Hand-over after the visit to the fleet supplier

They equip and lease aircraft to firms that deliver to farms, islands and mountain huts. They want a folding quadcopter delivery drone with a closed cargo box, 200 a year, at a works cost of about €8,000 each with one battery.

**Load and flight**
- Carries 30 kg. Their crate is 380 x 220 x 250 mm and must go in and out without tools.
- Hovers for 10 minutes with full load and lands with a fifth of its charge left.
- Total lift at least 1.7 times the take-off weight, for gusts.
- Ready to fly, with battery but no cargo: 40 kg at most, because two people lift it off the van.

**Size**
- Folded, it stands in a rack bay 1,400 mm long, 900 mm wide and 1,000 mm high.
- Open, it works from round pads 4 m across.

**Handling**
- One person opens it, folds it and changes the battery, without tools. The battery weighs 15 kg at most.
- It must refuse to start if anything that folds is unlocked or the battery isn't home. They have seen a craft from another fleet take off that way.
- Their field staff change whole units and do no soldering.

**Surroundings**
- Flies in rain and is hosed down afterwards; -10 to 40 °C.
- Lands on gravel and short grass, sometimes hard: allow twice the take-off weight on the landing gear. The cargo box stays at least 40 mm off firm ground.
- Flies at dusk and must be seen from ahead.
- The pilot needs control and a live picture at 5 km, both ahead and straight down on the landing spot.

The lessees do rough work, so they expect to replace propellers and landing gear themselves. Processes and suppliers are open.

---

I start with the weights. The note allows 40 kg for the craft and 30 kg for the cargo. My part-by-part sum comes to about 46 kg, so I size everything for 76 kg at take-off, or 745 N. Each rotor then hovers at 186 N on average. I ask 360 N of each at full speed, which makes 1,440 N, or 1.9 times the weight.

**Propellers between a battery and a rack**

A large propeller saves power, but its arm has to fold into the bay. I settle on 1,200 mm. At 2,550 rpm each takes about 7.5 N m, so the four shafts take 4 x 7.5 x 267 rad/s = 8.0 kW, or about 9.5 kW from the battery. That is about 185 A at 51.8 V. A 46 Ah pack used to four fifths gives 36.8 / 185 h = 12 minutes. With 1,000 mm propellers the power rises by about a fifth and the time drops to just under 10 minutes. With 1,400 mm ones, the same gap between blade tips makes each arm about 140 mm longer, and the folded craft grows to about 1.45 m. Both lose. Eight small rotors would survive a motor failure, but they double the drives against a fixed cost. I stay with four and accept that losing one means losing the craft. 76 kg must not drop on people, so it needs a parachute with its own battery and trigger, which also stops the rotors. Its place, clear of the battery's way out and within the rack bay, its weight, which costs hover time and lift, and its lowest opening height have to be worked out. Below that height it can't help, so people must keep clear of the craft.

The motors drive directly. A gearbox would allow a smaller motor but adds wear and another unit to seal. At 0.104 N m per ampere, hover takes 72 A and full thrust 145 A, against a controller good for 80 A continuously and 200 A at peak. In trim the front pair takes about 5 % more, or 76 A, and with a 4 kg parachute 80 A. That leaves no margin, so a larger controller has to be found. The shaft runs in two 6002 bearings. The lower one takes the lift and 50 N of preload, which is small for its 5.6 kN rating: about 25,000 hours in hover.

**Four arms that have to pass each other**

Each arm is 735 mm long and the hinge pairs are only 467 mm apart, so folded arms overlap. In one plane they would collide. Arms that fold downward would reach the ground, as they are longer than the hinges are high, and detachable arms need plugs for 120 A. So I set the front hinges at 618 mm and the rear ones at 495 mm, and lean both decks 8.5° nose down. The front arms fold back above the rails and the rear arms fold forward below them, with about 190 mm between their axes. With the blades folded along the arms, the craft is about 1.17 m long, 0.79 m wide and 0.87 m high.

At full thrust an arm puts 360 N x 0.735 m = 265 N m into its hinge. The arm is a carbon tube, 40 mm outside and 36 mm inside. Where it leaves its socket it sees 360 x 623 / 2,161 mm³ = 104 MPa. The same tube in aluminium would add 0.2 kg an arm, and I'm already over on mass.

The socket turns on a hardened 10 mm pin in a milled fork. A sprung hook snaps 4 mm over a steel sleeve, with its face undercut by 8° so that a pull draws it in. Two polyurethane buffers, squeezed 1 mm at 275 N/mm and 46 mm from the pin, preload the joint with 25 N m. The motor's axis leans 6° from the pin's, so at full thrust the lift turns the arm with 28 N m and the motor's reaction with 15 N m. At the front both pull on the hook; at the rear they oppose each other, and the 13 N m left can't overcome the preload unless the polyurethane loses about half of it, so its creep has to be measured. A safety pin fits only when the hook is home, and a magnet in the hook works a switch that blocks arming. One fork serves all four corners, turned over for two of them, which saves a second milling program and fixture.

**The frame, and what €8,000 allows**

A moulded carbon shell would be lighter, but its tools and hand lay-up don't fit the cost at 200 a year. I use two sawn aluminium box sections, 60 x 30 x 2 mm, between pairs of laser-cut 3 mm deck plates. At the rear hanger bolts a rail sees 360 N x 0.713 m = 257 N m on about 4,700 mm³ across the holes, or 55 MPa. Milled brackets with bonded, bolted tongues join rails and decks. The plates' loaded inside corners have 18 mm radii.

The body covers are moulded PC-ABS and the pod covers glass-filled nylon, because they are large and thin. The bus-bar holder, camera bracket and lamp bezels are printed in PA12, since no mould would pay.

The blades are replaced often, so they are moulded too, in glass-filled nylon. A solid blade 13 mm thick at the root would sink and hold voids. I mould a core round a bronze bush and then a skin over it, so no wall exceeds 4.4 mm. At 3,500 rpm a blade pulls an estimated 5.5 kN on its 8 mm shoulder bolt, which hub and hub plate hold about 24 mm apart. Spread over the 13 mm root, that bends the bolt with 5,500 x (24 / 4 - 13 / 8) = 24 N m on 50 mm³, about 480 MPa, against 1,080 for class 12.9.

The motor's steel ring is shrunk onto an aluminium cap, which shrinks more in the cold. From 20 to -20 °C the fit loses nearly 0.06 mm of its 0.08 mm, so it stays tight only if ring and cap together stray less than 0.02 mm from their sizes, which their drawings must ask for. Three spring pins back it up.

**Cargo, battery and ground**

The box is moulded foam. Foam can't carry 30 kg from four bolts, so the crate stands on an aluminium floor riveted to two frames. These hang through sleeves in the foam from plates on the rails. There are 419 mm between the floor's end lips, 244 mm between the bolt ends and about 287 mm of height above the lips. The door is a plug held by two turn buttons.

The battery slides down between four acetal guides onto a floating socket, and two sprung catches snap over it. Its weight keeps it in the middle of the craft, above the cargo.

The legs are bent 24 x 1.5 mm tube. Landing at twice the weight puts 373 N on each. The bend reaches 146 mm ahead of the foot, so it sees 54 N m / 562 mm³ = 97 MPa. The legs are bonded to the skid, so a bent one means changing that whole side: skid, two legs and two mounts, on eight M6 bolts through the decks.

**Leads, assembly and service**

Two 10 AWG leads run unbroken from the bus bars to each controller, through fork, socket and tube. Folding draws nearly 50 mm round the hinge, which a loop between the decks supplies. There are no branch fuses, only the battery's own: one connection less in each arm, but a short there takes the whole craft down. It can also set the leads alight, so each arm's plus lead needs a fuse at the bus bar that carries 46 A in hover and 120 A in gusts, yet blows before the lead burns. The bar holder has to grow for the four.

Rails, brackets and decks are bonded first, with the forks between the plates. Then come skids, cradle and hanger plates, the complete arms, the electronics and covers, and last the box, battery and propellers. A propeller comes off with four screws. For a motor the pod cover and clamp cap come off first, then four screws and a plug.

**Against the hand-over note**

- Payload 30 kg and the crate: met on size; strength to be tested under load.
- Hover: 12 minutes by calculation without the parachute, to be tested with it and at -10 °C, where the pack gives less.
- Lift: 1.9 times the weight by calculation on a charged pack, and about 1.8 in trim, because the crate stands some 100 mm ahead of the rotors' middle. Both are without the parachute, which may add about 4 kg at most if nothing is saved elsewhere: 1.8 x 76 / 80 = 1.7. At 51.8 V the controllers' limit of 480 A leaves only about 12 % for losses at full thrust. At 42 V only about 4 V remains above the motor's own voltage at full speed, so an almost empty pack may not give it. To be tested.
- Mass 40 kg: missed, at about 46 kg. Frame and drives are the places to save. They must lose 6 kg and the parachute's weight, unless the supplier agrees to lift the pack off the van separately, which leaves 46 - 13 = 33 kg plus the parachute.
- Rack bay: met without the parachute, at 1.17 x 0.79 x 0.87 m. Pad: met, at 3.27 m across the blade tips.
- One person, no tools: met by layout; opening takes about 50 N at the pod. Battery: met, 13 kg.
- Start interlock: met for the arms' hooks and the battery, by the hook switches and the battery's data contacts. A safety pin left out doesn't stop the start, so each pin needs a switch too. The blades have no lock; their own pull sets them straight. The flight controller runs the rotors at idle first and refuses take-off if current or vibration shows a blade still folded; to be tested. Whole-unit service: met without soldering, but landing gear changes a side at a time, with the covers off, and a new speed controller needs its leads drawn through the arm.
- Rain, hosing and temperature: to be tested.
- Hard landing: 97 MPa in the legs with all four feet down, against about 240; uneven landings, gravel, short grass and the leg mounts are to be tested. Box clearance: at rest, 47 mm less about 3 mm that the legs give under full load leaves 44 mm. The 2 mm box floor also sags onto the foam; by how much must be worked out, and the floor stiffened if 40 mm isn't kept. In a hard landing, to be tested.
- Lamps at dusk: two pairs of yellow emitters, to be tested. Link: a radio rated for 10 km, to be tested.
- Picture: met ahead, and straight down from 0.8 m above the ground. The tilting camera hangs over the box's front edge, which hides the rear half of its view. So a second, fixed camera looks down from under the rear deck, 242 mm behind the box and 420 mm above its lower edge, and sees 30° ahead of straight down. The two views meet when the skids are 726 x 420 / 242 - 467 = 793 mm up; lower down, a strip under the box stays hidden. All eight sockets of the flight controller are taken, so the second picture runs through the distribution board and a screened pair in the lead that joins the two. The pilot switches between the pictures.
- Works cost: not costed; parts and assembly hours must be priced against the €8,000 before release. The common fork, sawn rails, cut plates and moulded blades serve it.

Two places need proof before flight. The neck of the hinge socket reaches an estimated 170 MPa against a yield of 240. Gusts repeat that load, and 6061-T6 stands only about 97 MPa of alternating stress for 500 million cycles, so the neck's fatigue life must be calculated and the neck thickened if it is too short. The blades should flutter no earlier than 4,150 rpm, against 3,500 at most, and only a spin test will show it.

The model below doesn't have these yet:
- Needed before its release: parachute, arm fuses, safety-pin switches and larger speed controllers.
- Waiting for the supplier's answer: the weight to be saved.

design.py (build123d, millimetres) builds the pieces and their assembly, and ends with product, the parts list, where each made piece names the folder of its shop programs. Its other words: bodies: what moves as one, the first standing still; joins: how the copies of a body hold; joints: a tree, each at 0 in the pose drawn; after: joints that move first; holds_by: the pair that keeps a setting, or hand, or load; stops: copies that meet at the end of a range; followers: pushed along until they touch; springs: their two ends; cables: drawn only; order: each copy with the way it comes from, and how far; show: about six seconds of the product at work; comes_out: pulls right out; bends: pressed aside as the other moves; limbs: a latch, tab or flap that bends as part of its piece; carries: the load of its use; yearly: how many are made in a year; spec: the ratings, loads, sizes and flows of such a product; drives: what moves each axis; tools: tool points with their payload; balances: it walks, flies, swims or balances. Part 1 of 4:

FILE: design.py
"""Folding delivery quadcopter for 30 kg. x points to the craft's left, y to its tail, z up."""
from functools import cache
from math import cos, pi, radians, sin, tan

from build123d import *


# Layout. Both decks lean nose down, so the front arms droop and the rear arms rise.
TILT = 8.5
FRONT, REAR = -1, 1
DECK_AT = {FRONT: (0, -238, 618), REAR: (0, 229, 495)}
HINGE_X = {FRONT: 190, REAR: 210}
ARM_ANGLE, ARM_L, FOLD = 45, 735, 135
ROTOR_POSE = (324, 66, 246, 80)  # front left, front right, rear left, rear right
ROTOR_HAND = (-1, 1, 1, -1)  # 1 turns anticlockwise from above

# Metric coarse threads: pitch, tap drill and clearance hole
PITCH = {3: 0.5, 4: 0.7, 5: 0.8, 6: 1, 8: 1.25}
TAP_DRILL = {3: 2.5, 4: 3.3, 5: 4.2, 6: 5, 8: 6.8}
CLEAR = {3: 3.4, 4: 4.5, 5: 5.5, 6: 6.6}
LEAD_IN = 0.5

# Hinge fork: x outboard, y toward the side to which the arm folds
FORK_H, FORK_GAP, FORK_END, FORK_FRONT = 60, 40.3, -66, -33
PIN_D, PIN_OFF, EAR_R, STOP_X = 10, 26, 13, 14
STOP_GIVE = 1  # degrees that the buffers leave between the stop faces of a latched arm
PIN_FIT, PIN_HEAD, CLIP_GROOVE = PIN_D - 0.03, (16, 3), (8, 0.3, 1.35)  # groove for an E-clip DIN 6799 8
PIN_XY = PIN_OFF * sin(radians(ARM_ANGLE))
FORK_BACK = PIN_XY + EAR_R
FOLD_TAB, SLOT_FLOOR, SLOT_SIDE = 42, -2, -19
TUNNEL_Y, TUNNEL_W, TUNNEL_R, TUNNEL_MOUTH = 4, 24, 6.5, 1.5  # cable way
NOTCH_END, NOTCH_FLOOR, NOTCH_H = -48, -10.5, 17  # room for the hook
SENSOR_Y, SENSOR_D, SENSOR_L = -14.3, 6, 29
RECESS_X, RECESS_D, RECESS_DEEP = -29, 40, 4
FORK_POCKET, FORK_POCKET_DEEP = ((-35.5, -1), (25, 52)), 7
CATCH, CATCH_D = (5, -25), 10
FORK_BOLTS = [(-56, -24), (-56, 23), (-10, 23), tuple(Vector(CATCH).rotate(Axis.Z, -ARM_ANGLE))[:2]]
ANTENNA_AT, ANTENNA_D, ANTENNA_H, ANTENNA_FOOT = (-55, 4), 23, 85, (27, 42)

# Hinge socket and latch: x along the arm
SOCKET_W, SOCKET_H, BLOCK_END, COLLAR_END, COLLAR_D, COLLAR_FLAT = 54, 57, 72, 112, 47, 45
TUBE_D, TUBE_BORE, TUBE_START, TUBE_PAST = 40, 36, 30, 28
KNUCKLE_H, KNUCKLE_R, BUSH_D, BUSH_L, CABLE_BORE = 38, 15, 12, 12, 25  # eye, bushes and cable bore
CROSS_BOLT_X, CROSS_BOLT_SINK = 44, 4
STAR_X, STAR_W, STAR_H, STAR_RIB, POCKET_DEEP = 50, 38, 46, 2.5, 3.5
RIB_POCKETS = (22.5, 32.5, 55.5, 65.5)
LATCH_PIVOT, LATCH_H, LATCH_BOSS, LATCH_TURN, LUG_H, LUG_END = (44, -33.5), 16, 5.5, 15, KNUCKLE_H, -41
HOOK_BITE, HOOK_UNDERCUT = 4, 8
HOOK_LEAN = Vector(1, 0).get_angle(Vector(LATCH_PIVOT) - Vector(CATCH)) + HOOK_UNDERCUT
HOOK_FACE = [tuple(Vector(CATCH) + Vector(-CATCH_D / 2, y).rotate(Axis.Z, -HOOK_LEAN))[:2] for y in (-7.5, HOOK_BITE)]
LATCH_NOSE, MAGNET_Y = -11.5, -36
LATCH_OUTLINE = [(LATCH_NOSE, -40), (44, -40), (62, -42), (98, -43), (98, -37.6), (72, -35), (62, -34), (56, -31.2), (47, -30.3), (26, -30.3), (22, -27), (16, -27),
                 (12, -30.3), *HOOK_FACE, (-0.3, -19), (LATCH_NOSE, -32)]
LATCH_HOLE, LATCH_SHOULDER, LATCH_SPRING_FACE, THUMB_GROOVE = 5, 30, -33, ((84, -41), (22, 5))
SPRING_X, SPRING_SEAT, SPRING_D, SPRING_WIRE, SPRING_L, SPRING_FREE = 66, -24, 6, 0.7, 14, 17
SAFETY_AT, SAFETY_D, SAFETY_HOLE, SAFETY_L = (55, -36), 5, 5.1, 45
BUFFER_Y, BUFFER_Z, BUFFER_D, BUFFER_L, BUFFER_SQUEEZE = -20, 17, 10, 10, 1
BUFFER_SEAT = round(STOP_X - (PIN_OFF - BUFFER_Y) * tan(radians(STOP_GIVE)) + BUFFER_L - BUFFER_SQUEEZE, 1)

# Deck plates and side rails
PLATE_T, PLATE_BACK, EAR_END = 3, 31, 62
PLATE_ROOT = 18  # inside corners, which carry the frame's twist in a turn
DECK_TOP = FORK_H / 2 + PLATE_T
RAIL_W, RAIL_H, RAIL_WALL, RAIL_X, RAIL_SLOPE, RAIL_THROUGH = 30, 60, 2, 153, 12, (-107, 570)
RAIL_OUT, RAIL_IN = RAIL_X + RAIL_W / 2, RAIL_X - RAIL_W / 2
BRACKET_START, BRACKET_WEB, SHOULDER, TONGUE_L, BRACKET_BOLTS = 32, 14, 76, 60, (39.5, 54.5)
PRONG_GAP, PRONG_TAPER, PRONG_TIP = 12.5, 24, 5
BOLT_SPREAD, REAR_TONGUE_Y, BRACKET_THREAD, SLOT_RELIEF = 14, 134, 11, (EAR_END + 0.5, -(FORK_H + PLATE_T) / 2)
RAIL_SLEEVE_D, TONGUE_PLAY, PLATE_SLOT, DECK_POST = 10, 0.25, PLATE_T + 0.3, (0, 8)
CLINCH_HOLE = 5.4  # for a self-clinching nut M4
CLIP_Y, CLIP_BOLTS = {FRONT: 150, REAR: 146}, {FRONT: (-62, -86), REAR: (-46, -68)}
CLIP_T, CLIP_SEAT, CLIP_SINK, CLIP_GIVE = 28, 10, 11, 6.8
CLIP_REACH = {end: x + PIN_XY + PIN_OFF - RAIL_OUT for end, x in HINGE_X.items()}
CLIP_STEM = {FRONT: [(0, -34), (0, -96), (20, -96), (20, -68), (27, -52)], REAR: [(0, -37), (0, -77), (20, -77), (20, -55), (27, -37)]}
CLIP_BORE, CLIP_WALL, CLIP_HORN, CLIP_TAB = TUBE_D + 0.4, 4.5, 38, 20  # horn and its lead-in
GROMMET_AT, GROMMET_D, SMALL_GROMMET_D = (88, -8), 22, 12
REAR_LOOP_Y = -40  # slack of the rear arms' leads

# Motor pod: origin where the motor's axis meets the tube's, x outboard
SADDLE_FROM, SADDLE_TO, CAP_FROM, SADDLE_TOP, SADDLE_W, SADDLE_T = -108, 28, -96, 25, 86, 4
CLAMP_W, CLAMP_GAP, CLAMP_EAR, CLAMP_WALL, KEEL_W, KEEL = 68, 2, 6, 4, 14, -25
MOTOR_BOLTS, MOTOR_BOLT_WAY = [(x, y) for x in (-22, 22) for y in (-26.5, 26.5)], (9, 12)
CLAMP_BOLTS = [(x, y) for x in (-88, -48, 0) for y in (-28.5, 28.5)]
HOUSING_BOLTS = [(x, y) for x in (-101, -78) for y in (-38.5, 38.5)]
COVER_SCREWS, LOCK_SCREW_X, SIDE_SCREW = (-85, 8), -45, (-110, 30.5)
LEAD_HOLE_X, LEAD_HOLE_D, LEAD_BUSH = -92, 20, (17.4, 24, 10)  # the bush's bore, flange and length
PHASE_D, PHASE_PITCH, PHASE_Z, PHASE_TAIL_X, PLUG_SIZE, PLUG_PIN = 6.5, 10.5, 31, -45, (11, 32, 11), (6, 12)
PHASES = (-PHASE_PITCH, 0, PHASE_PITCH)
HOUSING_X, HOUSING_L, HOUSING_W, HOUSING_TOP, FIN_ROOT, FIN_PITCH, FIN_GAP = -93, 48, 90, 56, 49.5, 8.6, 6.6
HOUSING_GROOVES, LEAD_NOTCH, SIDE_THREAD = ((39, 45), 3.5, 1.5), (12, PLUG_SIZE[1] + 0.6, PLUG_SIZE[2] + 0.3), 7.5
ESC_L, ESC_W, ESC_H, ESC_TOP, PAD_T = 38, 64, 19, 46, 0.5
ESC_SCREWS = [(HOUSING_X, y * 2.5 * FIN_PITCH) for y in (-1, 1)]
POD_WALL, POD_RIM, POD_COLLAR, POD_FLOOR, POD_BELLY, SKIRT_R = 2, 31, 36, KEEL - 2, -35, 58
POD_VENTS = [*((x, 0, 18, 3.5) for x in (-82, -73, -64, -55)), (-100, -3, 28, 4.5)]  # middle, length and width
POD_FRAME, BELLY_RIBS, POD_RIB = (-65, (66, 54)), (-3, 42, (-12, 12)), 2
POD_DRAINS, DRAIN_D = [(46, 0), (16, -7), (16, 7), (-22, 0), (-91, -18), (-91, 18)], 4.5

# Motor: heights above the tube's axis
BELL_D, BELL_BOTTOM, RING_TOP, BELL_TOP, RING_BORE, BELL_HUB_TOP, BELL_HUB_D = 125, 38, 74, 80, 121, 82, 54
STATOR_D, STATOR_BORE, STATOR_Z, STATOR_H, SLOTS, POLES = 111, 78, 47, 18, 36, 42
BEARING_BORE, BEARING_D, BEARING_W, BEARING_Z, PRELOAD_H = 15, 32, 9, (34, 62), 1.6  # ball bearing 6002
BASE_BAYS = [((46, 0), 25), ((0, 42), 18)]  # cut from the foot between its screws: centre, radius
BASE_D, BASE_T, COLUMN_D, BASE_SPOKES, BELL_SPOKES, SPOKE_W = 80, 8, 40, 6, 12, 4
SPIGOT_D, SPIGOT_H, SHAFT_SEAT_D, SHAFT_THREAD, RETAINER_T = 22, 4, 16, 15, 3
BELL_WEB, BELL_VENTS = BELL_TOP - 5, [(31, 54, RING_TOP - 1), (45, 70, BELL_TOP - 3.5)]  # inner and outer radius, floor
RING_SEAT_Z, RING_SHRINK, RING_PIN, RING_PIN_Z, RING_PINS = 66, 0.08, (3, 6), 70, 3
RING_PIN_WALL, RING_PIN_SLOT = 0.6, 0.4  # slotted spring pin ISO 8752

# Propeller
PROP_R, BLADE_PIVOT, PROP_PITCH, ROOT_R, ROOT_HEEL, ROOT_T, ROOT_L, BLADE_FOLD = 600, 45, 330, 18, 17.5, 13, 26, 94.5
HUB_W, HUB_T, HUB_BLOCK, HUB_PLATE_T, WASHER_T, DISC_H = 36, 13.5, 51, 5, 1.6, 0.65
SHOULDER_D, SHOULDER_L, SHOULDER_SINK, SHOULDER_HOLE = 8, 30, (14, 6), 8.1  # shoulder screw ISO 7379
HUB_H = SHOULDER_SINK[1] + SHOULDER_L - HUB_PLATE_T
HUB_SCREWS = [(x, y) for x in (-15, 15) for y in (-11, 11)]
BLADE_Z = BELL_HUB_TOP + HUB_T + WASHER_T + ROOT_T / 2
HUB_PLATE_Z = BELL_HUB_TOP + HUB_H
EYE_D, EYE_WAIST, CORE_INSET = 19, (16, 4.3), 2.5  # bush in the blade's root
# radius, chord, thickness, share of the full twist
BLADE_ROWS = [(58, 32, 12.4, 0), (80, 35, 12.2, 0.1), (102, 46, 11.5, 0.45), (130, 60, 10, 0.8), (165, 70, 9, 1), (215, 70, 8.4, 1), (290, 61, 7.2, 1),
              (370, 49, 5.8, 1), (450, 38, 4.4, 1), (520, 29, 3.2, 1), (570, 22, 2.3, 1), (PROP_R, 13, 1.6, 1)]
# The core of a blade: its share of the thickness, where along the chord it ends in each row, and the rows with centring pips
CORE_SHARE, CORE_ENDS, CORE_PIP_ROWS, CORE_PIPS, PIP_D = 0.33, (0.9, 0.9, 0.88, 0.8, 0.72, 0.7, 0.66, 0.58, 0.42), (4, 6, 7), (0.2, 0.45), 2
CORE_TAB, CORE_TAB_Y = (8, 2.5, 3), -2.5  # reaches the heel beside the second gate

# Landing gear
LEG_D, LEG_WALL, LEG_BEND, LEG_LEAN, TRACK = 24, 1.5, 50, 9.6, 498
FOOT_D, FOOT_BORE, FOOT_L, FOOT_GROOVE, FOOT_Y = 36, LEG_D - 0.6, 50, (5, 1.5), {FRONT: -305, REAR: 237}
KNEE_Y, LEG_TOP_Y, LEG_TOP_Z = {FRONT: -470, REAR: 392}, {FRONT: -55, REAR: 1}, -42
MOUNT_T, MOUNT_LUG_D, MOUNT_FLATS, MOUNT_NECK, MOUNT_DEEP, MOUNT_BOLT = 10, 33, 30, 17, 40, 28
SKID_L, LEG_BOLT_HOLE, LEG_SEAT = FOOT_Y[REAR] - FOOT_Y[FRONT], 5.2, LEG_D + 0.2
SKID_SPIGOT_L, SPIGOT_FIT, SKID_PIN, SKID_PIN_HOLE = 60, LEG_D - 2 * LEG_WALL - 0.3, 15, 4.1

# Cargo box and hangers
BOX_FRONT, BOX_BACK, BOX_BOTTOM, BOX_TOP, BOX_DRAFT = -354, 131, 47, 404, 0.5
BOX_SIDE, BOX_WALL = 25, 17
BOX_Z, BOX_H, BOX_W = (BOX_TOP + BOX_BOTTOM) / 2, BOX_TOP - BOX_BOTTOM, 2 * RAIL_OUT + 1
DOOR_T, DOOR_LIP, DOOR_PLAY, ANCHOR_X, ANCHOR_SIZE, ANCHOR_THREAD = 20, 5, 0.8, 158.5, (12, 32, 18), 10
BUTTON_SPAN, BUTTON_T, BUTTON_HOLE, BUTTON_SHOULDER = ((-12.5, -10), (34, 13)), 5.8, 5.1, 6
DETENT_R, DETENT_HOLE, DETENT_BALL, DETENT_OUT, DETENT_L, STOP_PIN, STOP_PIN_SEAT = 9, 3.6, 4.5, 1.1, 16, (3, 12), 7
HANGER_Y, HANGER_W, HANGER_T, HANGER_BOTTOM, WINDOW_W, WINDOW_BOTTOM = -62, 242, 4, 294, 126, 400
OPENING, OPENING_PITCH, OPENING_Z = (40, 22), (70, 42), 344
BOX_BOLTS, SLEEVE_D = (HANGER_Y - 98, HANGER_Y + 98), 16
LINER_W, LINER_T, LINER_R, LINER_Z, LINER_FROM, LINER_TO, LINER_TOP = 272, 2, 4, 70, -305, 98, 360
LINER_FLANGE, RIVET_D, LINER_LIP, LINER_LIP_W = 32, 4, 26, 240
LINER_ENDS = LINER_FROM - LINER_R - 4, LINER_TO + LINER_R + 4
SIDE_RIBS, FLOOR_RIBS, FLOOR_RIB_W = [(LINER_Z + 10, 11), (LINER_Z + 31, 13), (OPENING_Z, 28)], (-112, 0, 112), 26  # height and width
LINER_RIVETS = [(LINER_FROM + 20 + n * (LINER_TO - LINER_FROM - 40) / 3, LINER_Z + 20) for n in range(4)]

# Battery and its cradle
BATTERY_W, BATTERY_FRONT, BATTERY_BACK, BATTERY_Z, BATTERY_H, BATTERY_RIB = 215, -198, 135, 415, 175, 16
CRADLE_Y, CRADLE_W, CRADLE_TOP, CRADLE_BOTTOM, CRADLE_SCREWS, CHANNEL = (-140, 30), 36, 38, -68, (-38, -54), (-26, 24, 12)
TRAY_W, TRAY_T, TRAY_R, TRAY_SIDE, TRAY_LIP = 222, 3, 3, 16, 17
CRADLE_POCKET, CRADLE_FLOOR = (-46, (CRADLE_W - 8, 36)), 12
CRADLE_T = RAIL_IN - TRAY_W / 2
SOCKET_Y, SOCKET_SIZE, SOCKET_SCREWS, SOCKET_FLOAT = 116, (70, 34, 27), (-25, 25), 2
SOCKET_PINS = [(14, 8, 14, 1), (28, 6, 26, 2)]  # contacts and guide pins: x, diameter, length, taper
GUIDE_W, GUIDE_T, GUIDE_SPAN, GUIDE_TAPER, GUIDE_SINK, GUIDE_PLAY = 16, 6, (-100, 10), (24, 6), (10, 3), 0.5
CATCH_TIP, CATCH_TAIL, CATCH_W, CATCH_H, CATCH_TRAVEL, CATCH_KNOB, CATCH_LIFT = -38.5, -2, 22, 16, 9.5, -19, 0.3
CASE_END, CASE_WALL, CASE_PLAY, CASE_SCREWS = 14.5, 3, 0.2, [(x, y) for x in (-21, -6) for y in (-14.6, 14.6)]
CASE_H, CASE_BACK = CATCH_H + CASE_PLAY + CASE_WALL, CASE_END - CASE_WALL - 0.5
CASE_THREAD, CATCH_THREAD = 7, 10
CATCH_SPRING_D, CATCH_SPRING_X, CATCH_SPRING_L, CATCH_SPRING_FREE = 7, -14, 26.5, 34.5
HANDLE_X = 78

# Nose: corners of its left half. The lamp rim lies in one plane, and is given by x and z.
SHELL_WALL, SHELL_BLEND, ROOF, NOSE_SEAM, SEAM_GAP, STANDOFF_L = 2.5, (2, 1), 95.5, -40, 0.6, 60
RIM_THROUGH, RIM_SLANT = (87, -443, 642), (0.58, -0.21)
RIM_CORNERS = [(105, 668), (160, 644), (158, 548), (133, 528), (89, 584), (87, 642)]
FUNNEL_FLOOR = [(132, 643), (146, 600), (140, 557), (118, 561), (114, 600), (117, 637)]
NOSE_TIP, NOSE_CHIN, NOSE_CROWN, CHEEK_BOTTOM = (72, -478, 650), (85, -437, 580), (107, -368, 695), (128, -335, 521)
NOSE_EDGE = [(-291, 628), (-326, 622), (-328, 605), (-316, 594), (-325, 580), (-325, 550), (-335, 521), (-335, 400)]
NOSE_POSTS = [(s * x, y) for s in (-1, 1) for x, y in ((65, -100), (90, -55))]
BACK_POSTS = [(x, 10) for x in (-60, 60)]
SEAM_LAP, LAP_T, LAP_FOOT, SEAL_W, SEAL_T, SEAL_GAP = 8, 2, DECK_TOP + 14, 6, 2, 1.4
CHIN_SCOOP = (52, -444, 592), (44, -421, 578.5)  # corners of its floor
LAMP_AT, LAMP_PITCH, LAMP_W, LENS_D, LENS_L = (130, -355, 599.5), 35, 22, 16, 14
BEZEL_L, BEZEL_FLANGE, LAMP_SCREW, LAMP_BOARD, FUNNEL_Y, BOARD_T = 18, 3, 38, (24, 86), -367.5, 1.6

# Rear cover and what it hides; rear deck coordinates
TAIL_OUTLINE = [(172, 33), (100, 174), (72, 191)]
TAIL_FRONT_EARS, TAIL_REAR_EARS, EAR_T = [(x, -21) for x in (-100, 100)], [(x, 183) for x in (-60, 60)], 3
HUB_Y, HUB_BOARD, HUB_POST_L = 126, (164, 68), 8
HUB_POSTS = [(x, y) for x in (-77, 77) for y in (-29, 29)]
BAR_Y, BAR_Z, BAR_FROM, BAR_TO, BAR_W, BAR_T = 70, -26, 4, 81, 15, 8
BAR_FEED, BAR_MAIN, BAR_LUGS = 9, 23, (38, 50, 62, 74)
ARM_LUG, BATTERY_LUG, FEED_LUG = (5, 10, 1, 7, 12), (6, 14, 2, 12, 14), (4, 8, 0.8, 4, 8)  # screw, ring, thickness, barrel and its length
ARM_LEAD_D, BATTERY_LEAD_D, FEED_LEAD_D = 5, 10, 2
BULKHEAD_Y, BULKHEAD_T, BULKHEAD_W, HOLDER_W, HOLDER_BACK, HOLDER_WALL, HOLDER_LID = 33.5, 8, 300, 168, 88.5, 2.5, 9
HOLDER_TOP = BAR_Z + BAR_T + BATTERY_LUG[3] / 2 + 0.1  # level with the axis of the battery leads
HOLDER_SCREWS, LID_SCREWS = [(x, 70) for x in (-89, 89)], [(-135, 44), (0, 52), (135, 44)]
SIGNAL_SLOTS = {"controller": (90, 4.5), "trunk": (100, 6), "battery": (100, 3), "lamp": (110, 3.5), "lock": (119, 2.5)}  # x and diameter
HUB_PLUGS = {("trunk", 1): (64, -6), ("battery", -1): (-64, -6), "radar": (0, 18), "down": (30, 18), "feed": (0, -16),
             **{(name, s): (s * 64, y) for s in (1, -1) for name, y in (("controller", -21), ("lamp", 9), ("lock", 20))}}
RADAR_SIZE, RADAR_Y, RADAR_SCREWS, RADAR_LEAD = (56, 56, 16), 110, (-34, 34), (0, 163)
DOWN_SIZE, DOWN_AT, DOWN_SCREWS, DOWN_LEAD = (28, 28, 16), (60, 138), [(0, -19), (0, 19)], (30, 163)  # landing camera
TAIL_THREADS = [*((x, HUB_Y + y) for x, y in HUB_POSTS), *((x, RADAR_Y) for x in RADAR_SCREWS), *((DOWN_AT[0], DOWN_AT[1] + y) for _, y in DOWN_SCREWS),
                *HOLDER_SCREWS, *LID_SCREWS]

# Flight controller, radio and camera
FC_Y, FC_SIZE, FC_SOCKETS, FC_SOCKET_X, FC_SOCKET_Z, DAMPER_H = -52, (96, 66, 26), (22, 8, -6, -20), 56, 10, 10
FC_FEET = [(x, FC_Y + y) for x in (-36, 36) for y in (-39, 39)]
RADIO_SIZE, RADIO_SCREWS = (64, 48, 20), [(x, 0) for x in (-22, 22)]
CAMERA_AT, CAMERA_D, GIMBAL_Y, GIMBAL_TOP = (0, -353, 456), 56, -346, 546
GIMBAL_FEET = [(x, GIMBAL_Y + y) for x in (-17, 17) for y in (-17, 17)]
CAMERA_BRACKET_W, CAMERA_NOSE, CAMERA_PAD_T = 54, (-416, -378, 526, 578), 11
CAMERA_SCREWS, CAMERA_LEAD = [(x, y) for x in (-17, 17) for y in (-30, 5)], (0, -50)

ON_TOP = (Align.CENTER, Align.CENTER, Align.MIN)
BELOW = (Align.CENTER, Align.CENTER, Align.MAX)
CUT = Mode.SUBTRACT
CORNERS = [(1, FRONT), (-1, FRONT), (1, REAR), (-1, REAR)]
SIDES = (1, -1)


# ---------------------------------------------------------------- places

def at(place, x=0, y=0, z=0):
    return (place * Pos(x, y, z)).position


def way(place, x, y, z):
    return at(place, x, y, z) - place.position


def facing(origin, z_dir, x_dir=None):
    return Plane(origin, x_dir=x_dir, z_dir=z_dir).location


def deck(end):
    return Pos(DECK_AT[end]) * Rot(TILT, 0, 0)


def upright(side, end):
    return deck(end) * Pos(side * HINGE_X[end], 0, 0)


def corner(side, end):
    """One fork serves all corners: two of them are turned over."""
    return upright(side, end) * facing((0, 0, 0), (0, 0, -side * end), (side, 0, 0))


def hinge(side, end):
    return corner(side, end) * Rot(0, 0, -ARM_ANGLE)


def pivot(side, end):
    return upright(side, end) * Pos(side * PIN_XY, -end * PIN_XY, 0)


def pod(side, end):
    """The motor stands square to the tube, in the upright plane through it."""
    along = way(hinge(side, end), 1, 0, 0)
    return facing(at(hinge(side, end), ARM_L), Vector(0, 0, 1) - along * along.Z, along)


def rotor(k):
    return pod(*CORNERS[k]) * Rot(0, 0, ROTOR_POSE[k])


def blade_pivot(k, turn):
    return rotor(k) * Rot(0, 0, turn) * Pos(BLADE_PIVOT, 0, 0)


def on_fork(side, end, x, y):
    """A fork's point in its deck's coordinates."""
    return side * (HINGE_X[end] + x), -end * y


def rail_z(y):
    return RAIL_THROUGH[1] - (y - RAIL_THROUGH[0]) * tan(radians(RAIL_SLOPE))


def rail_end(end):
    """Where the rail's centre line meets the shoulder of its bracket."""
    line = Axis((0, *RAIL_THROUGH), (0, 1, -tan(radians(RAIL_SLOPE))))
    return Plane(at(deck(end), 0, -end * SHOULDER), z_dir=way(deck(end), 0, 1, 0)).intersect(line)


def bracket(end):
    return deck(end) * Rot(0 if end == FRONT else 180, 0, 0)


def rail_bolts(y):
    return [(y, rail_z(y) + z) for z in (-BOLT_SPREAD, BOLT_SPREAD)]


def clip_place(side, end):
    """On the rail's outer face, level with the folded arm. The rear clips hang down."""
    return deck(end) * facing((side * RAIL_OUT, -end * CLIP_Y[end], 0), (0, 0, -end), (side, 0, 0))


def clip_bolts():
    return [tuple(at(clip_place(1, end), 0, 0, z))[1:] for end in (FRONT, REAR) for z in CLIP_BOLTS[end]]


def knee(side, end):
    return Vector(side * TRACK / 2, KNEE_Y[end], FOOT_D / 2)


def leg_top(side, end):
    top = at(deck(end), 0, -end * LEG_TOP_Y[end], LEG_TOP_Z)
    return Vector(side * (TRACK / 2 - (top.Z - FOOT_D / 2) * tan(radians(LEG_LEAN))), top.Y, top.Z)


def foot(side, end):
    """x runs out along the leg's stub, y up the plane of the bend."""
    along, rise = Vector(0, end, 0), Vector(-side * sin(radians(LEG_LEAN)), 0, cos(radians(LEG_LEAN)))
    return facing((side * TRACK / 2, FOOT_Y[end], FOOT_D / 2), along.cross(rise), along)


def leg_socket(side, end):
    """z runs down the leg, x along its cross bolt, from the inside out."""
    return facing(leg_top(side, end), knee(side, end) - leg_top(side, end), way(foot(side, end), 0, 0, side * end))


def lamp(side):
    return facing((side * LAMP_AT[0], *LAMP_AT[1:]), (0, -1, 0), (1, 0, 0))


def cradle(side, y):
    return Pos(side * RAIL_IN, y, rail_z(y)) * Rot(0, 0, 0 if side > 0 else 180)


def bar(side):
    """The minus bar lies on the left, the plus bar on the right."""
    return deck(REAR) * Pos(0, BAR_Y, BAR_Z) * Rot(0, 0, 90 - 90 * side)


def lug(side, x, toward=FRONT):
    return facing(at(bar(side), x, 0, BAR_T), way(deck(REAR), 0, 0, 1), way(deck(REAR), 0, toward, 0))


RAIL_PLACE = facing(rail_end(FRONT), rail_end(REAR) - rail_end(FRONT), (1, 0, 0))
RAIL_L = round((rail_end(REAR) - rail_end(FRONT)).length, 1)
CATCHES = [cradle(s, CRADLE_Y[1]) * Pos(0, 0, CRADLE_TOP) for s in SIDES]
ANCHORS = [facing((s * ANCHOR_X, BOX_BACK, BOX_Z), (0, 1, 0), (-1, 0, 0)) for s in SIDES]
BUTTONS = [place * Pos(0, 0, BUTTON_SHOULDER - BUTTON_T / 2) * Rot(0, 90 - 90 * s, 0) for place, s in zip(ANCHORS, SIDES)]  # the right one is turned over
RING_PIN_PLACES = [Rot(0, 0, 90 + 360 * n / RING_PINS) * facing((BELL_D / 2, 0, RING_PIN_Z), (1, 0, 0)) for n in range(RING_PINS)]


# ---------------------------------------------------------------- features

def holes(face, points, d, deep):
    """Holes that go into the work from a plane."""
    with Locations(face):
        with Locations(*points):
            Cylinder(d / 2, deep, align=BELOW, mode=CUT)


def tapped(face, points, m, deep):
    """Blind threads, drilled three pitches deeper."""
    holes(face, points, m, deep)
    holes(face, points, TAP_DRILL[m], deep + 3 * PITCH[m])


def lead_in(face, points, d):
    with Locations(face):
        with Locations(*points):
            Cone(d / 2, d / 2 + LEAD_IN, LEAD_IN, align=BELOW, mode=CUT)


def corners_at(sketch, points):
    return [min(sketch.vertices(), key=lambda v: (v.X - x) ** 2 + (v.Y - y) ** 2) for x, y in points]


def outline(points, mode=Mode.ADD):
    """A polygon, whichever way its points go round."""
    area = sum(a[0] * b[1] - a[1] * b[0] for a, b in zip(points, [*points[1:], points[0]]))
    return Polygon(*(points if area > 0 else points[::-1]), align=None, mode=mode)


def both_halves(points):
    return [*points, *((-x, y) for x, y in reversed(points))]


def belt(points, r):
    """The face inside a belt round circles of one radius."""
    points = sorted(points)
    hull = []
    for run in (points, points[::-1]):
        part = []
        for p in run:
            while len(part) > 1 and (Vector(part[-1]) - Vector(part[-2])).cross(Vector(p) - Vector(part[-1])).Z <= 0:
                part.pop()
            part.append(p)
        hull += part[:-1]
    with BuildSketch() as face:
        outline(hull)
        offset(amount=r)
    return face.sketch


def turned(profile):
    """A body of revolution from (radius, z) points."""
    with BuildPart() as part:
        with BuildSketch(Plane.XZ):
            outline(profile)
        revolve(axis=Axis.Z)
    return part.part


def sleeve(outer, inner, low, high, edge=0.3):
    r, i = outer / 2, inner / 2
    return turned([(i, low), (r - edge, low), (r, low + edge), (r, high - edge), (r - edge, high), (i, high)])


def faceted(facets, middle, inset=0, blend=False):
    """The convex body round middle that flat facets bound, each through three points. blend rounds its creases."""
    with BuildPart() as body:
        with Locations(middle):
            sides = Box(500, 500, 400).faces()
        for facet in facets:
            a, b, c = map(Vector, facet)
            out = (b - a).cross(c - a).normalized()
            out = -out if out.dot(Vector(middle) - a) > 0 else out
            split(bisect_by=Plane(a - out * inset, z_dir=out), keep=Keep.BOTTOM)
        if blend:
            fillet([e for e in body.edges() if not any(side.is_inside(e.center()) for side in sides)], SHELL_BLEND[inset > 0])
    return body.part


def mirrored(facets, flip=(-1, 1, 1)):
    return [*facets, *([tuple(v * f for v, f in zip(p, flip)) for p in facet] for facet in facets)]


def across(points, half=250):
    """A side outline (y, z), drawn out across the craft."""
    with BuildPart() as body:
        with BuildSketch(Plane.YZ):
            outline(points)
        extrude(amount=half, both=True)
    return body.part


# ---------------------------------------------------------------- arm hinge

def make_hinge_fork():
    face = Rot(0, 0, -ARM_ANGLE) * Pos(0, PIN_OFF) * Rot(0, 0, -STOP_GIVE) * Pos(STOP_X, -5)
    stop = [tuple(at(face, 0, y))[:2] for y in ((FORK_FRONT - at(face).Y) / way(face, 0, 1, 0).Y, 0)]
    ear = tuple(Vector(PIN_XY, PIN_XY) + Vector(EAR_R, 0).rotate(Axis.Z, -23))[:2]
    tab_x = PIN_XY + PIN_OFF - SOCKET_W / 2
    with BuildPart() as fork:
        with BuildSketch() as plan:
            outline([(FORK_END, FORK_FRONT), *stop, ear, (tab_x, PIN_XY), (tab_x, FOLD_TAB), (7, FOLD_TAB), (-4, FORK_BACK), (FORK_END, FORK_BACK)])
            with Locations((PIN_XY, PIN_XY)):
                Circle(EAR_R)
            fillet(corners_at(plan, [(FORK_END, FORK_FRONT), (FORK_END, FORK_BACK), (7, FOLD_TAB)]), 4.5)
            fillet(corners_at(plan, [(-4, FORK_BACK)]), 8.5)
            fillet(corners_at(plan, [(tab_x, FORK_BACK)]), 3.2)
        extrude(amount=FORK_H / 2, both=True)
        with BuildSketch(Plane.YZ.offset(SLOT_FLOOR)):  # slot for the knuckle
            with Locations((SLOT_SIDE, 0)):
                RectangleRounded(80, FORK_GAP, 6.5, align=(Align.MIN, Align.CENTER))
        extrude(amount=40, mode=CUT)
        with BuildSketch(Plane.YZ.offset(SLOT_FLOOR)):
            with Locations((TUNNEL_Y, 0)):
                RectangleRounded(TUNNEL_W, FORK_GAP, TUNNEL_R)
        extrude(amount=FORK_END - SLOT_FLOOR, mode=CUT)
        with BuildSketch(Plane.YZ.offset(FORK_END)):  # the leads slide over this edge
            with Locations((TUNNEL_Y, 0)):
                RectangleRounded(TUNNEL_W + 2 * TUNNEL_MOUTH, FORK_GAP + 2 * TUNNEL_MOUTH, TUNNEL_R + TUNNEL_MOUTH)
        extrude(amount=TUNNEL_MOUTH, taper=45, mode=CUT)
        with BuildSketch(Plane.XZ.offset(-NOTCH_FLOOR)):
            with Locations((NOTCH_END, 0)):
                RectangleRounded(70, NOTCH_H, 4.5, align=(Align.MIN, Align.CENTER))
        extrude(amount=30, mode=CUT)
        for s in SIDES:
            with BuildSketch(Plane.XY.offset(s * FORK_H / 2)):
                with Locations(FORK_POCKET[0]):
                    RectangleRounded(*FORK_POCKET[1], 6.5)
            extrude(amount=-s * FORK_POCKET_DEEP, mode=CUT)
        top, bottom = Pos(0, 0, FORK_H / 2), Pos(0, 0, -FORK_H / 2) * Rot(180, 0, 0)
        holes(facing((RECESS_X, FORK_BACK, 0), (0, 1, 0)), [(0, 0)], RECESS_D, RECESS_DEEP)
        holes(facing((FORK_END, SENSOR_Y, 0), (-1, 0, 0)), [(0, 0)], SENSOR_D + 0.1, NOTCH_END - FORK_END + 1)
        holes(top, FORK_BOLTS[:3], CLEAR[6], FORK_H)
        holes(top, [ANTENNA_AT], 8, FORK_H)  # M8
        for x, y, d in ((PIN_XY, PIN_XY, PIN_D), (*FORK_BOLTS[3], CATCH_D)):
            holes(top, [(x, y)], d, FORK_H)
            lead_in(top, [(x, y)], d)
            lead_in(bottom, [(x, -y)], d)
    return fork.part


def make_hinge_socket():
    half, px, sx = SOCKET_W / 2, LATCH_PIVOT[0], SAFETY_AT[0]
    with BuildPart() as socket:
        with BuildSketch():
            outline([(STOP_X, -half), (BLOCK_END, -half), (BLOCK_END, half), (STOP_X + 5, half), (STOP_X, half - 5)])
        extrude(amount=SOCKET_H / 2, both=True)
        with BuildSketch(Plane.YZ.offset(BLOCK_END)):
            Circle(COLLAR_D / 2)
            Rectangle(SOCKET_W, COLLAR_FLAT, mode=Mode.INTERSECT)
        extrude(amount=COLLAR_END - BLOCK_END)
        with BuildSketch() as knuckle:
            outline([(0, PIN_OFF), (STOP_X, PIN_OFF), (STOP_X, 0), (36, 0), (36, half), (26, half), (9, PIN_OFF + 12)])
            with Locations((0, PIN_OFF)):
                Circle(KNUCKLE_R)
            fillet(corners_at(knuckle, [(STOP_X, PIN_OFF - 7), (26, half)]), 3.2)
        extrude(amount=KNUCKLE_H / 2, both=True)
        with BuildSketch() as lugs:
            lug_corners = [(px - 9, -half), (px - 5, LUG_END), (sx + 5, LUG_END), (sx + 8, -half)]
            outline([(px - 16, 0), (px - 16, -half), *lug_corners, (sx + 15, -half), (sx + 15, 0)])
            fillet(corners_at(lugs, lug_corners), 3.2)
        extrude(amount=LUG_H / 2, both=True)
        with Locations(((px + sx) / 2, -half - 10, 0)):
            Box(50, 20, LATCH_H + 0.4, mode=CUT)
        with BuildSketch(Plane.XZ.offset(-half)) as star:
            with Locations((STAR_X, 0)):
                Rectangle(STAR_W, STAR_H)
                for turn in (0, 90, *(s * Vector(1, 0).get_angle(Vector(STAR_W, STAR_H)) for s in SIDES)):
                    Rectangle(2 * STAR_H, STAR_RIB, rotation=turn, mode=CUT)
            fillet(star.vertices(), 1.6)
        extrude(amount=POCKET_DEEP, mode=CUT)
        for s in SIDES:
            with BuildSketch(Plane.XY.offset(s * SOCKET_H / 2)):
                with Locations(*((x, 0) for x in RIB_POCKETS)):
                    RectangleRounded(7.5, 38, 3.2)
            extrude(amount=-s * POCKET_DEEP, mode=CUT)
            lead_in(facing((0, PIN_OFF, s * KNUCKLE_H / 2), (0, 0, s)), [(0, 0)], BUSH_D)
        mouth, top = facing((COLLAR_END, 0, 0), (1, 0, 0)), Pos(0, 0, SOCKET_H / 2)
        holes(mouth, [(0, 0)], TUBE_D + 0.1, COLLAR_END - TUBE_START)  # bond gap round the tube
        lead_in(mouth, [(0, 0)], TUBE_D + 0.1)
        holes(mouth, [(0, 0)], CABLE_BORE, COLLAR_END - STOP_X + LEAD_IN)
        holes(top, [(0, PIN_OFF)], BUSH_D, SOCKET_H)
        holes(top, [LATCH_PIVOT], 4, SOCKET_H)  # M4 in the far lug
        holes(Pos(0, 0, LUG_H / 2), [LATCH_PIVOT], LATCH_HOLE, LATCH_SHOULDER + LEAD_IN)
        holes(top, [(CROSS_BOLT_X, 0)], 5, SOCKET_H)  # M5 in the far wall
        holes(top, [(CROSS_BOLT_X, 0)], CLEAR[5], SOCKET_H / 2)
        holes(top, [(CROSS_BOLT_X, 0)], 10, CROSS_BOLT_SINK)
        holes(facing((SPRING_X, -half, 0), (0, -1, 0)), [(0, 0)], SPRING_D + 1, half + SPRING_SEAT)
        holes(top, [SAFETY_AT], SAFETY_HOLE, SOCKET_H)
        for s in SIDES:
            holes(facing((STOP_X, BUFFER_Y, s * BUFFER_Z), (-1, 0, 0)), [(0, 0)], BUFFER_D + 1, BUFFER_SEAT - STOP_X)
    return socket.part


def make_arm_latch():
    """A sprung hook. Pushing the arm home with 50 N at the pod squeezes the two buffers, and the nose snaps over the catch sleeve.
    The buffers keep 25 N m on the hook, whose undercut face this pull draws in; the safety pin fits only when it is right home.
    To fold: draw the pin, push the arm against the buffers and press the tail."""
    with BuildPart() as latch:
        with BuildSketch() as side:
            outline(LATCH_OUTLINE)
            with Locations(LATCH_PIVOT):
                Circle(LATCH_BOSS)
            fillet(corners_at(side, HOOK_FACE[:1]), 4.2)
            fillet(corners_at(side, [(49, -30.5), (39.5, -30.3), (26, -30.3), (12, -30.3)]), 2.2)
        extrude(amount=LATCH_H / 2, both=True)
        holes(Pos(0, 0, LATCH_H / 2), [LATCH_PIVOT], LATCH_HOLE, LATCH_H)
        holes(Pos(0, 0, LATCH_H / 2), [SAFETY_AT], SAFETY_HOLE, LATCH_H)
        holes(facing((SPRING_X, LATCH_SPRING_FACE, 0), (0, 1, 0)), [(0, 0)], SPRING_D + 2, SPRING_L + LATCH_SPRING_FACE - SPRING_SEAT)
        holes(facing((LATCH_NOSE, MAGNET_Y, 0), (-1, 0, 0)), [(0, 0)], 4.1, 2)
        with BuildSketch(Plane.XZ.offset(-THUMB_GROOVE[0][1])):
            with Locations((THUMB_GROOVE[0][0], 0)):
                SlotOverall(*THUMB_GROOVE[1])
        extrude(amount=3, mode=CUT)
    return latch.part


def make_latch_spring():
    return sleeve(SPRING_D, SPRING_D - 2 * SPRING_WIRE, 0, SPRING_L, 0.1)


def make_hinge_pin():
    r, half, (head, high), (groove, near, far) = PIN_FIT / 2, FORK_H / 2, PIN_HEAD, CLIP_GROOVE
    with BuildPart() as pin:
        add(turned([(0, -half - 3.5), (r - 0.6, -half - 3.5), (r, -half - 2.9), (r, -half - far), (groove / 2, -half - far), (groove / 2, -half - near), (r, -half - near),
                    (r, half), (head / 2, half), (head / 2, half + high - 0.5), (head / 2 - 0.5, half + high), (0, half + high)]))
        fillet(pin.edges().filter_by(GeomType.CIRCLE).filter_by_position(Axis.Z, half - 0.1, half + 0.1).sort_by(SortBy.RADIUS)[0], LEAD_IN)
    return pin.part


def make_catch_sleeve():
    return sleeve(CATCH_D - 0.03, CLEAR[6], -FORK_H / 2 + 0.05, FORK_H / 2 - 0.05, LEAD_IN)


def make_arm_tube(side):
    """Left and right tubes differ by the roll of the motor against the hinge pin."""
    seat = hinge(side, FRONT).inverse() * pod(side, FRONT)
    with BuildPart() as tube:
        with BuildSketch(Plane.YZ.offset(ARM_L + TUBE_PAST)):
            Circle(TUBE_D / 2)
            Circle(TUBE_BORE / 2, mode=CUT)
        extrude(amount=TUBE_START - ARM_L - TUBE_PAST)
        holes(Pos(0, 0, TUBE_D), [(CROSS_BOLT_X, 0)], 5.2, 2 * TUBE_D)
        holes(seat * Pos(0, 0, TUBE_D), [(LEAD_HOLE_X, 0)], LEAD_HOLE_D, TUBE_D)
        holes(seat, [(LOCK_SCREW_X, 0)], 4.2, TUBE_D)
    return tube.part


def tube_place(side, end):
    return pod(side, end) * pod(side, FRONT).inverse() * hinge(side, FRONT)


def clip_root(end):
    return CLIP_REACH[end] - (CLIP_BORE + CLIP_WALL) / 2, 0, 0


def make_arm_clip(end):
    """Its horn springs 3.9 mm over the folded arm at 1 % of strain, and holds it against 0.55 g; origin on the rail's outer face."""
    x, r, stem = CLIP_REACH[end], CLIP_BORE / 2, CLIP_STEM[end]
    tip = Vector(x, 0) + Vector(0, r).rotate(Axis.Z, -CLIP_HORN)
    with BuildPart() as clip:
        with BuildSketch(Plane.XZ) as side:
            with Locations((x, 0)):
                Circle(r + CLIP_WALL)
            outline([(x, -30), (x + 30, -30), (x + 30, 30), (tip.X, 30), (tip.X, 0), (x, 0)], CUT)
            with Locations(Location(tip, CLIP_HORN)):
                Rectangle(CLIP_TAB, CLIP_WALL, align=(Align.MIN, Align.MIN))
            outline([*stem, (x - 4, -31), (x + 6, -25), (x + 6, -22), (x, -r), (x - r - 1, -4), (x - r - 9, -9)])
            with Locations((x, 0)):
                Circle(r, mode=CUT)
            fillet(corners_at(side, [*stem[3:], (x - r - CLIP_WALL, -7), (tip.X, tip.Y + CLIP_WALL)]), 3.2)
            fillet(corners_at(side, [(tip.X, tip.Y)]), 1)
        extrude(amount=CLIP_T / 2, both=True)
        for z in CLIP_BOLTS[end]:
            holes(facing((CLIP_SEAT, 0, z), (1, 0, 0)), [(0, 0)], CLEAR[6], CLIP_SEAT)
            holes(facing((CLIP_SEAT, 0, z), (-1, 0, 0)), [(0, 0)], CLIP_SINK, x)
    return clip.part


# ---------------------------------------------------------------- frame

def deck_plate(end, edge, ears, drilled, ways=()):
    """edge: the half outline beyond the forks, on the side away from the battery."""
    x = HINGE_X[end]
    half = [*edge, (x - 14, end * -FORK_FRONT), (x + 2, end * 17), (x + 2, -end * PLATE_BACK)]
    half += [(RAIL_OUT, -end * PLATE_BACK), (RAIL_OUT, -end * (EAR_END - 0.5)), (RAIL_IN, -end * (EAR_END - 0.5)), (RAIL_IN - 6, -end * PLATE_BACK)] * ears
    roots = [*edge[-1:], (RAIL_OUT, -end * PLATE_BACK), (RAIL_IN - 6, -end * PLATE_BACK)]
    top = Pos(0, 0, PLATE_T)
    with BuildPart() as plate:
        with BuildSketch() as plan:
            outline(both_halves(half))
            fillet(corners_at(plan, both_halves([p for p in half if p not in roots])), 3)
            fillet(corners_at(plan, both_halves(roots)), PLATE_ROOT)
        extrude(amount=PLATE_T)
        holes(top, [on_fork(s, end, *p) for s in SIDES for p in FORK_BOLTS], CLEAR[6], PLATE_T)
        holes(top, [(s * RAIL_X, -end * y) for s in SIDES for y in BRACKET_BOLTS], CLEAR[6], PLATE_T)
        for d, points in (*drilled, *ways):
            holes(top, points, d, PLATE_T)
    return plate.part


def make_front_top_plate():
    return deck_plate(FRONT, [(76, -110), (104, -45), (116, FORK_FRONT)], True, [(3, FC_FEET), (CLEAR[3], RADIO_SCREWS), (CLEAR[4], NOSE_POSTS + BACK_POSTS)],
                      [(8.5, [on_fork(s, FRONT, *ANTENNA_AT) for s in SIDES]), (GROMMET_D, [(s * GROMMET_AT[0], GROMMET_AT[1]) for s in SIDES])])


def make_front_bottom_plate():
    return deck_plate(FRONT, [(92, -88), (116, -60), (122, FORK_FRONT)], True, [(CLINCH_HOLE, CAMERA_SCREWS)], [(SMALL_GROMMET_D, [CAMERA_LEAD])])


def make_rear_top_plate():
    return deck_plate(REAR, [], True, [(CLINCH_HOLE, TAIL_FRONT_EARS), (CLEAR[4], [DECK_POST])])


def make_rear_bottom_plate():
    return deck_plate(REAR, TAIL_OUTLINE[::-1], True, [(CLINCH_HOLE, TAIL_REAR_EARS), (CLEAR[4], [DECK_POST]), (3, TAIL_THREADS)],
                      [(SMALL_GROMMET_D, [RADAR_LEAD, DOWN_LEAD])])


def rail_sleeves():
    """Where a bolt crosses the hollow rail, a sleeve takes its force."""
    return rail_bolts(CRADLE_Y[1]) + clip_bolts()


def rail_holes():
    sets = (CLEAR[6], rail_bolts(CRADLE_Y[0]) + rail_bolts(REAR_TONGUE_Y)), (RAIL_SLEEVE_D, rail_sleeves())
    return [(d, facing(at(RAIL_PLACE.inverse(), RAIL_W / 2, y, z), (1, 0, 0))) for d, points in sets for y, z in points]


def make_side_rail():
    with BuildPart() as rail:
        with BuildSketch():
            RectangleRounded(RAIL_W, RAIL_H, RAIL_WALL)
            Rectangle(RAIL_W - 2 * RAIL_WALL, RAIL_H - 2 * RAIL_WALL, mode=CUT)
        extrude(amount=RAIL_L)
        for d, place in rail_holes():
            holes(place, [(0, 0)], d, RAIL_W)
    return rail.part


def make_rail_sleeve():
    return sleeve(RAIL_SLEEVE_D - 0.05, CLEAR[6], 0, RAIL_W)


def tongue_bolts(end):
    return [tuple(at(bracket(end).inverse(), 0, y, z))[1:] for y, z in rail_bolts(CRADLE_Y[0] if end == FRONT else REAR_TONGUE_Y)]


def make_rail_bracket(end):
    """Stands between the deck plates. Its forked tongue is bonded into the rail with epoxy, which fills the play and takes 200 N m at about 1 MPa; the bolts back it up.
    One plate is bonded in its slot, which is too stiff for the bolts to draw shut."""
    local = lambda p: Vector(tuple(at(bracket(end).inverse(), *p))[1:])
    root, along = local(rail_end(end)), (local(rail_end(-end)) - local(rail_end(end))).normalized()
    up, half = Vector(-along.Y, along.X), FORK_H / 2
    high, low = root + up * RAIL_H / 2, root - up * RAIL_H / 2
    heel = low + along * ((BRACKET_START - low.X) / along.X)
    with BuildPart() as part:
        with BuildSketch(Plane.YZ):
            outline([(BRACKET_START, half), tuple(heel)[:2], tuple(low)[:2], tuple(high)[:2], (EAR_END, half)])
        extrude(amount=RAIL_W / 2, both=True)
        with BuildSketch(Plane.YZ) as tongue:
            with Locations(Location(root, Vector(1, 0).get_signed_angle(along) * -1)):
                Rectangle(TONGUE_L, RAIL_H - 2 * (RAIL_WALL + TONGUE_PLAY), align=(Align.MIN, Align.CENTER))
                with Locations((TONGUE_L, 0)):
                    SlotOverall(2 * TONGUE_L - 8, PRONG_GAP, mode=CUT)
                taper = [(PRONG_TAPER, PRONG_GAP / 2), (TONGUE_L, RAIL_H / 2 - RAIL_WALL - TONGUE_PLAY - PRONG_TIP)]
                outline([*taper, *((x, -y) for x, y in taper[::-1])], CUT)
            chamfer(corners_at(tongue, [tuple(root + along * TONGUE_L + up * s * RAIL_H)[:2] for s in SIDES]), 2)
        extrude(amount=RAIL_W / 2 - RAIL_WALL - TONGUE_PLAY, both=True)
        with BuildSketch(Plane.YZ):  # the cutter runs out beside the tongue
            with Locations(*(root + up * s * (RAIL_H / 2 - RAIL_WALL - TONGUE_PLAY + 6.5) for s in SIDES)):
                Circle(6.5)
            with Locations((BRACKET_START, -half - PLATE_SLOT / 2)):
                Rectangle(2 * (EAR_END - BRACKET_START), PLATE_SLOT)
            with Locations(SLOT_RELIEF):
                Circle(3)
        extrude(amount=RAIL_W / 2, both=True, mode=CUT)
        for s in SIDES:
            with BuildSketch(Plane.YZ.offset(s * BRACKET_WEB / 2)):
                with Locations((BRACKET_START, 0)):
                    RectangleRounded(2 * (EAR_END - BRACKET_START), FORK_H - 12, 6.5)
            extrude(amount=s * RAIL_W, mode=CUT)
        bolts = [(0, y) for y in BRACKET_BOLTS]
        holes(Pos(0, 0, half), bolts, CLEAR[6], FORK_H + 1)
        tapped(Pos(0, 0, -half - PLATE_SLOT), bolts, 6, BRACKET_THREAD)
        holes(Plane.YZ.offset(RAIL_W / 2), tongue_bolts(end), CLEAR[6], RAIL_W)
    return part.part


# ---------------------------------------------------------------- landing gear

def leg_sizes(end):
    """The stub, the angle of the bend and the long straight."""
    top = at(foot(1, end).inverse(), *leg_top(1, end)) - Vector(abs(KNEE_Y[end] - FOOT_Y[end]), 0)
    turn = Vector(1, 0).get_angle(top)
    back = LEG_BEND * tan(radians(turn / 2))
    return abs(KNEE_Y[end] - FOOT_Y[end]) - back, turn, top.length - back

def make_leg(end):
    stub, turn, straight = leg_sizes(end)
    with BuildPart() as leg:
        with BuildLine():
            start = Line((0, 0), (stub, 0))
            bend = JernArc(start @ 1, start % 1, LEG_BEND, turn)
            rise = Line(bend @ 1, bend @ 1 + (bend % 1) * straight)
        with BuildSketch(Plane.YZ):
            Circle(LEG_D / 2)
            Circle(LEG_D / 2 - LEG_WALL, mode=CUT)
        sweep()
        holes(Pos(0, 0, LEG_D), [(SKID_PIN, 0)], SKID_PIN_HOLE, 2 * LEG_D)
        holes(Pos(0, 0, LEG_D), [rise @ 1 - (rise % 1) * MOUNT_BOLT], LEG_BOLT_HOLE, 2 * LEG_D)
    return leg.part


def make_skid():
    with BuildPart() as skid:
        Cylinder(LEG_D / 2, SKID_L, rotation=(0, 90, 0))
        Cylinder(LEG_D / 2 - LEG_WALL, SKID_L, rotation=(0, 90, 0), mode=CUT)
        holes(Pos(0, 0, LEG_D), [(s * (SKID_L / 2 - SKID_PIN), 0) for s in SIDES], SKID_PIN_HOLE, 2 * LEG_D)
    return skid.part


def make_skid_spigot():
    with BuildPart() as spigot:
        add(sleeve(SPIGOT_FIT, 14, -SKID_SPIGOT_L / 2, SKID_SPIGOT_L / 2, 1))
        for s in SIDES:
            holes(facing((LEG_D, 0, s * SKID_PIN), (1, 0, 0)), [(0, 0)], SKID_PIN_HOLE, 2 * LEG_D)
    return spigot.part


def make_skid_foot():
    """Covers the joint of leg and skid, and keeps its two pins in."""
    r, i, h, (wide, deep) = FOOT_D / 2, FOOT_BORE / 2, FOOT_L / 2, FOOT_GROOVE
    half = [(i, h), (r - 4, h), (r, h - 9), (r, wide / 2 + deep), (r - deep, wide / 2)]
    return turned([*half, *((x, -z) for x, z in half[::-1])])


def mount_axis(side, end):
    return upright(side, end).inverse() * leg_socket(side, end)


def mount_bolts(side, end):
    return [(side * x, -end * y) for x, y in FORK_BOLTS]


def mount_blank(side, end):
    """The flange, and the upright boss from which the leaning socket is cut."""
    lean = [Vector(tuple(at(mount_axis(side, end), 0, 0, z))[:2]) for z in (0, MOUNT_DEEP)]
    reach = [tuple(p + Vector(10, 0).rotate(Axis.Z, a))[:2] for p in lean for a in range(0, 360, 90)]
    with BuildPart() as blank:
        with BuildSketch(Plane.XY.offset(-DECK_TOP)):
            SlotCenterPoint((lean[0] + lean[1]) / 2, lean[1], MOUNT_LUG_D + 1)
        extrude(amount=-MOUNT_DEEP - 20)
        extrude(Pos(0, 0, -DECK_TOP) * belt([*mount_bolts(side, end), *reach], 8.5), amount=MOUNT_T, dir=(0, 0, -1))
    return blank.part


def mount_cross_hole(side, end):
    return mount_axis(side, end) * facing((MOUNT_FLATS / 2, 0, MOUNT_BOLT), (1, 0, 0))


def make_leg_mount(side, end):
    axis, blank = mount_axis(side, end), mount_blank(side, end)
    with BuildPart() as mount:
        add(blank)
        with BuildSketch(Plane(axis).offset(MOUNT_NECK)):
            Circle(3 * MOUNT_LUG_D)
        extrude(amount=2 * MOUNT_DEEP, mode=CUT)
        with BuildSketch(Plane(axis).offset(MOUNT_NECK)):
            Circle(MOUNT_LUG_D / 2)
            Rectangle(MOUNT_FLATS, MOUNT_LUG_D, mode=Mode.INTERSECT)
        extrude(amount=MOUNT_DEEP - MOUNT_NECK)
        holes(axis * Pos(0, 0, MOUNT_DEEP), [(0, 0)], LEG_SEAT, MOUNT_DEEP)
        lead_in(axis * Pos(0, 0, MOUNT_DEEP), [(0, 0)], LEG_SEAT)
        holes(mount_cross_hole(side, end), [(0, 0)], LEG_BOLT_HOLE, MOUNT_FLATS)
        holes(Pos(0, 0, -DECK_TOP), mount_bolts(side, end), 6, MOUNT_T)  # M6
    return mount.part


# ---------------------------------------------------------------- motor pod

@cache
def saddle_section():
    half, low = CLAMP_W / 2, CLAMP_GAP / 2
    with BuildSketch() as section:
        outline(both_halves([(half, low), (half, SADDLE_TOP - SADDLE_T), (SADDLE_W / 2, SADDLE_TOP - SADDLE_T), (SADDLE_W / 2, SADDLE_TOP)]))
        Circle(TUBE_D / 2, mode=CUT)
        fillet(section.vertices(), 0.6)
        with BuildSketch(mode=CUT) as voids:
            with Locations((0, low + CLAMP_EAR)):
                Rectangle(CLAMP_W - 4, SADDLE_TOP - SADDLE_T - low - CLAMP_EAR, align=(Align.CENTER, Align.MIN))
            Circle(TUBE_D / 2 + CLAMP_WALL, mode=CUT)
            fillet(voids.vertices(), 1.2)
    return section.sketch


@cache
def cap_section():
    with BuildSketch() as section:
        Circle(TUBE_D / 2 + CLAMP_WALL)
        Rectangle(CLAMP_W, CLAMP_GAP + 2 * CLAMP_EAR)
        Rectangle(KEEL_W, -2 * KEEL)
        Circle(TUBE_D / 2, mode=CUT)
        split(bisect_by=Plane.XZ.offset(CLAMP_GAP / 2), keep=Keep.TOP)
        fillet(section.vertices(), 0.6)
    return section.sketch


def make_motor_saddle():
    """The motor is screwed to its deck from below, before it goes onto the tube; the clamp has screws of its own."""
    top = Pos(0, 0, SADDLE_TOP)
    with BuildPart() as saddle:
        extrude(Plane.YZ.offset(SADDLE_FROM) * saddle_section(), amount=SADDLE_TO - SADDLE_FROM, dir=(1, 0, 0))
        holes(top, MOTOR_BOLTS, CLEAR[5], SADDLE_T)
        holes(Pos(0, 0, CLAMP_GAP / 2 + MOTOR_BOLT_WAY[1]), MOTOR_BOLTS, *MOTOR_BOLT_WAY)
        holes(top, HOUSING_BOLTS, CLEAR[4], SADDLE_T)
        holes(top, [(LEAD_HOLE_X, 0)], LEAD_HOLE_D, SADDLE_TOP)
        holes(Pos(0, 0, CLAMP_GAP / 2 + CLAMP_EAR), CLAMP_BOLTS, 4, CLAMP_EAR)  # M4
    return saddle.part


def make_clamp_cap():
    with BuildPart() as cap:
        extrude(Plane.YZ.offset(CAP_FROM) * cap_section(), amount=SADDLE_TO - CAP_FROM, dir=(1, 0, 0))
        holes(Plane.XY, CLAMP_BOLTS, CLEAR[4], CLAMP_GAP + CLAMP_EAR)
        holes(Plane.XY, [(x, 0) for x in (*COVER_SCREWS, LOCK_SCREW_X)], 4, -KEEL)  # M4
    return cap.part
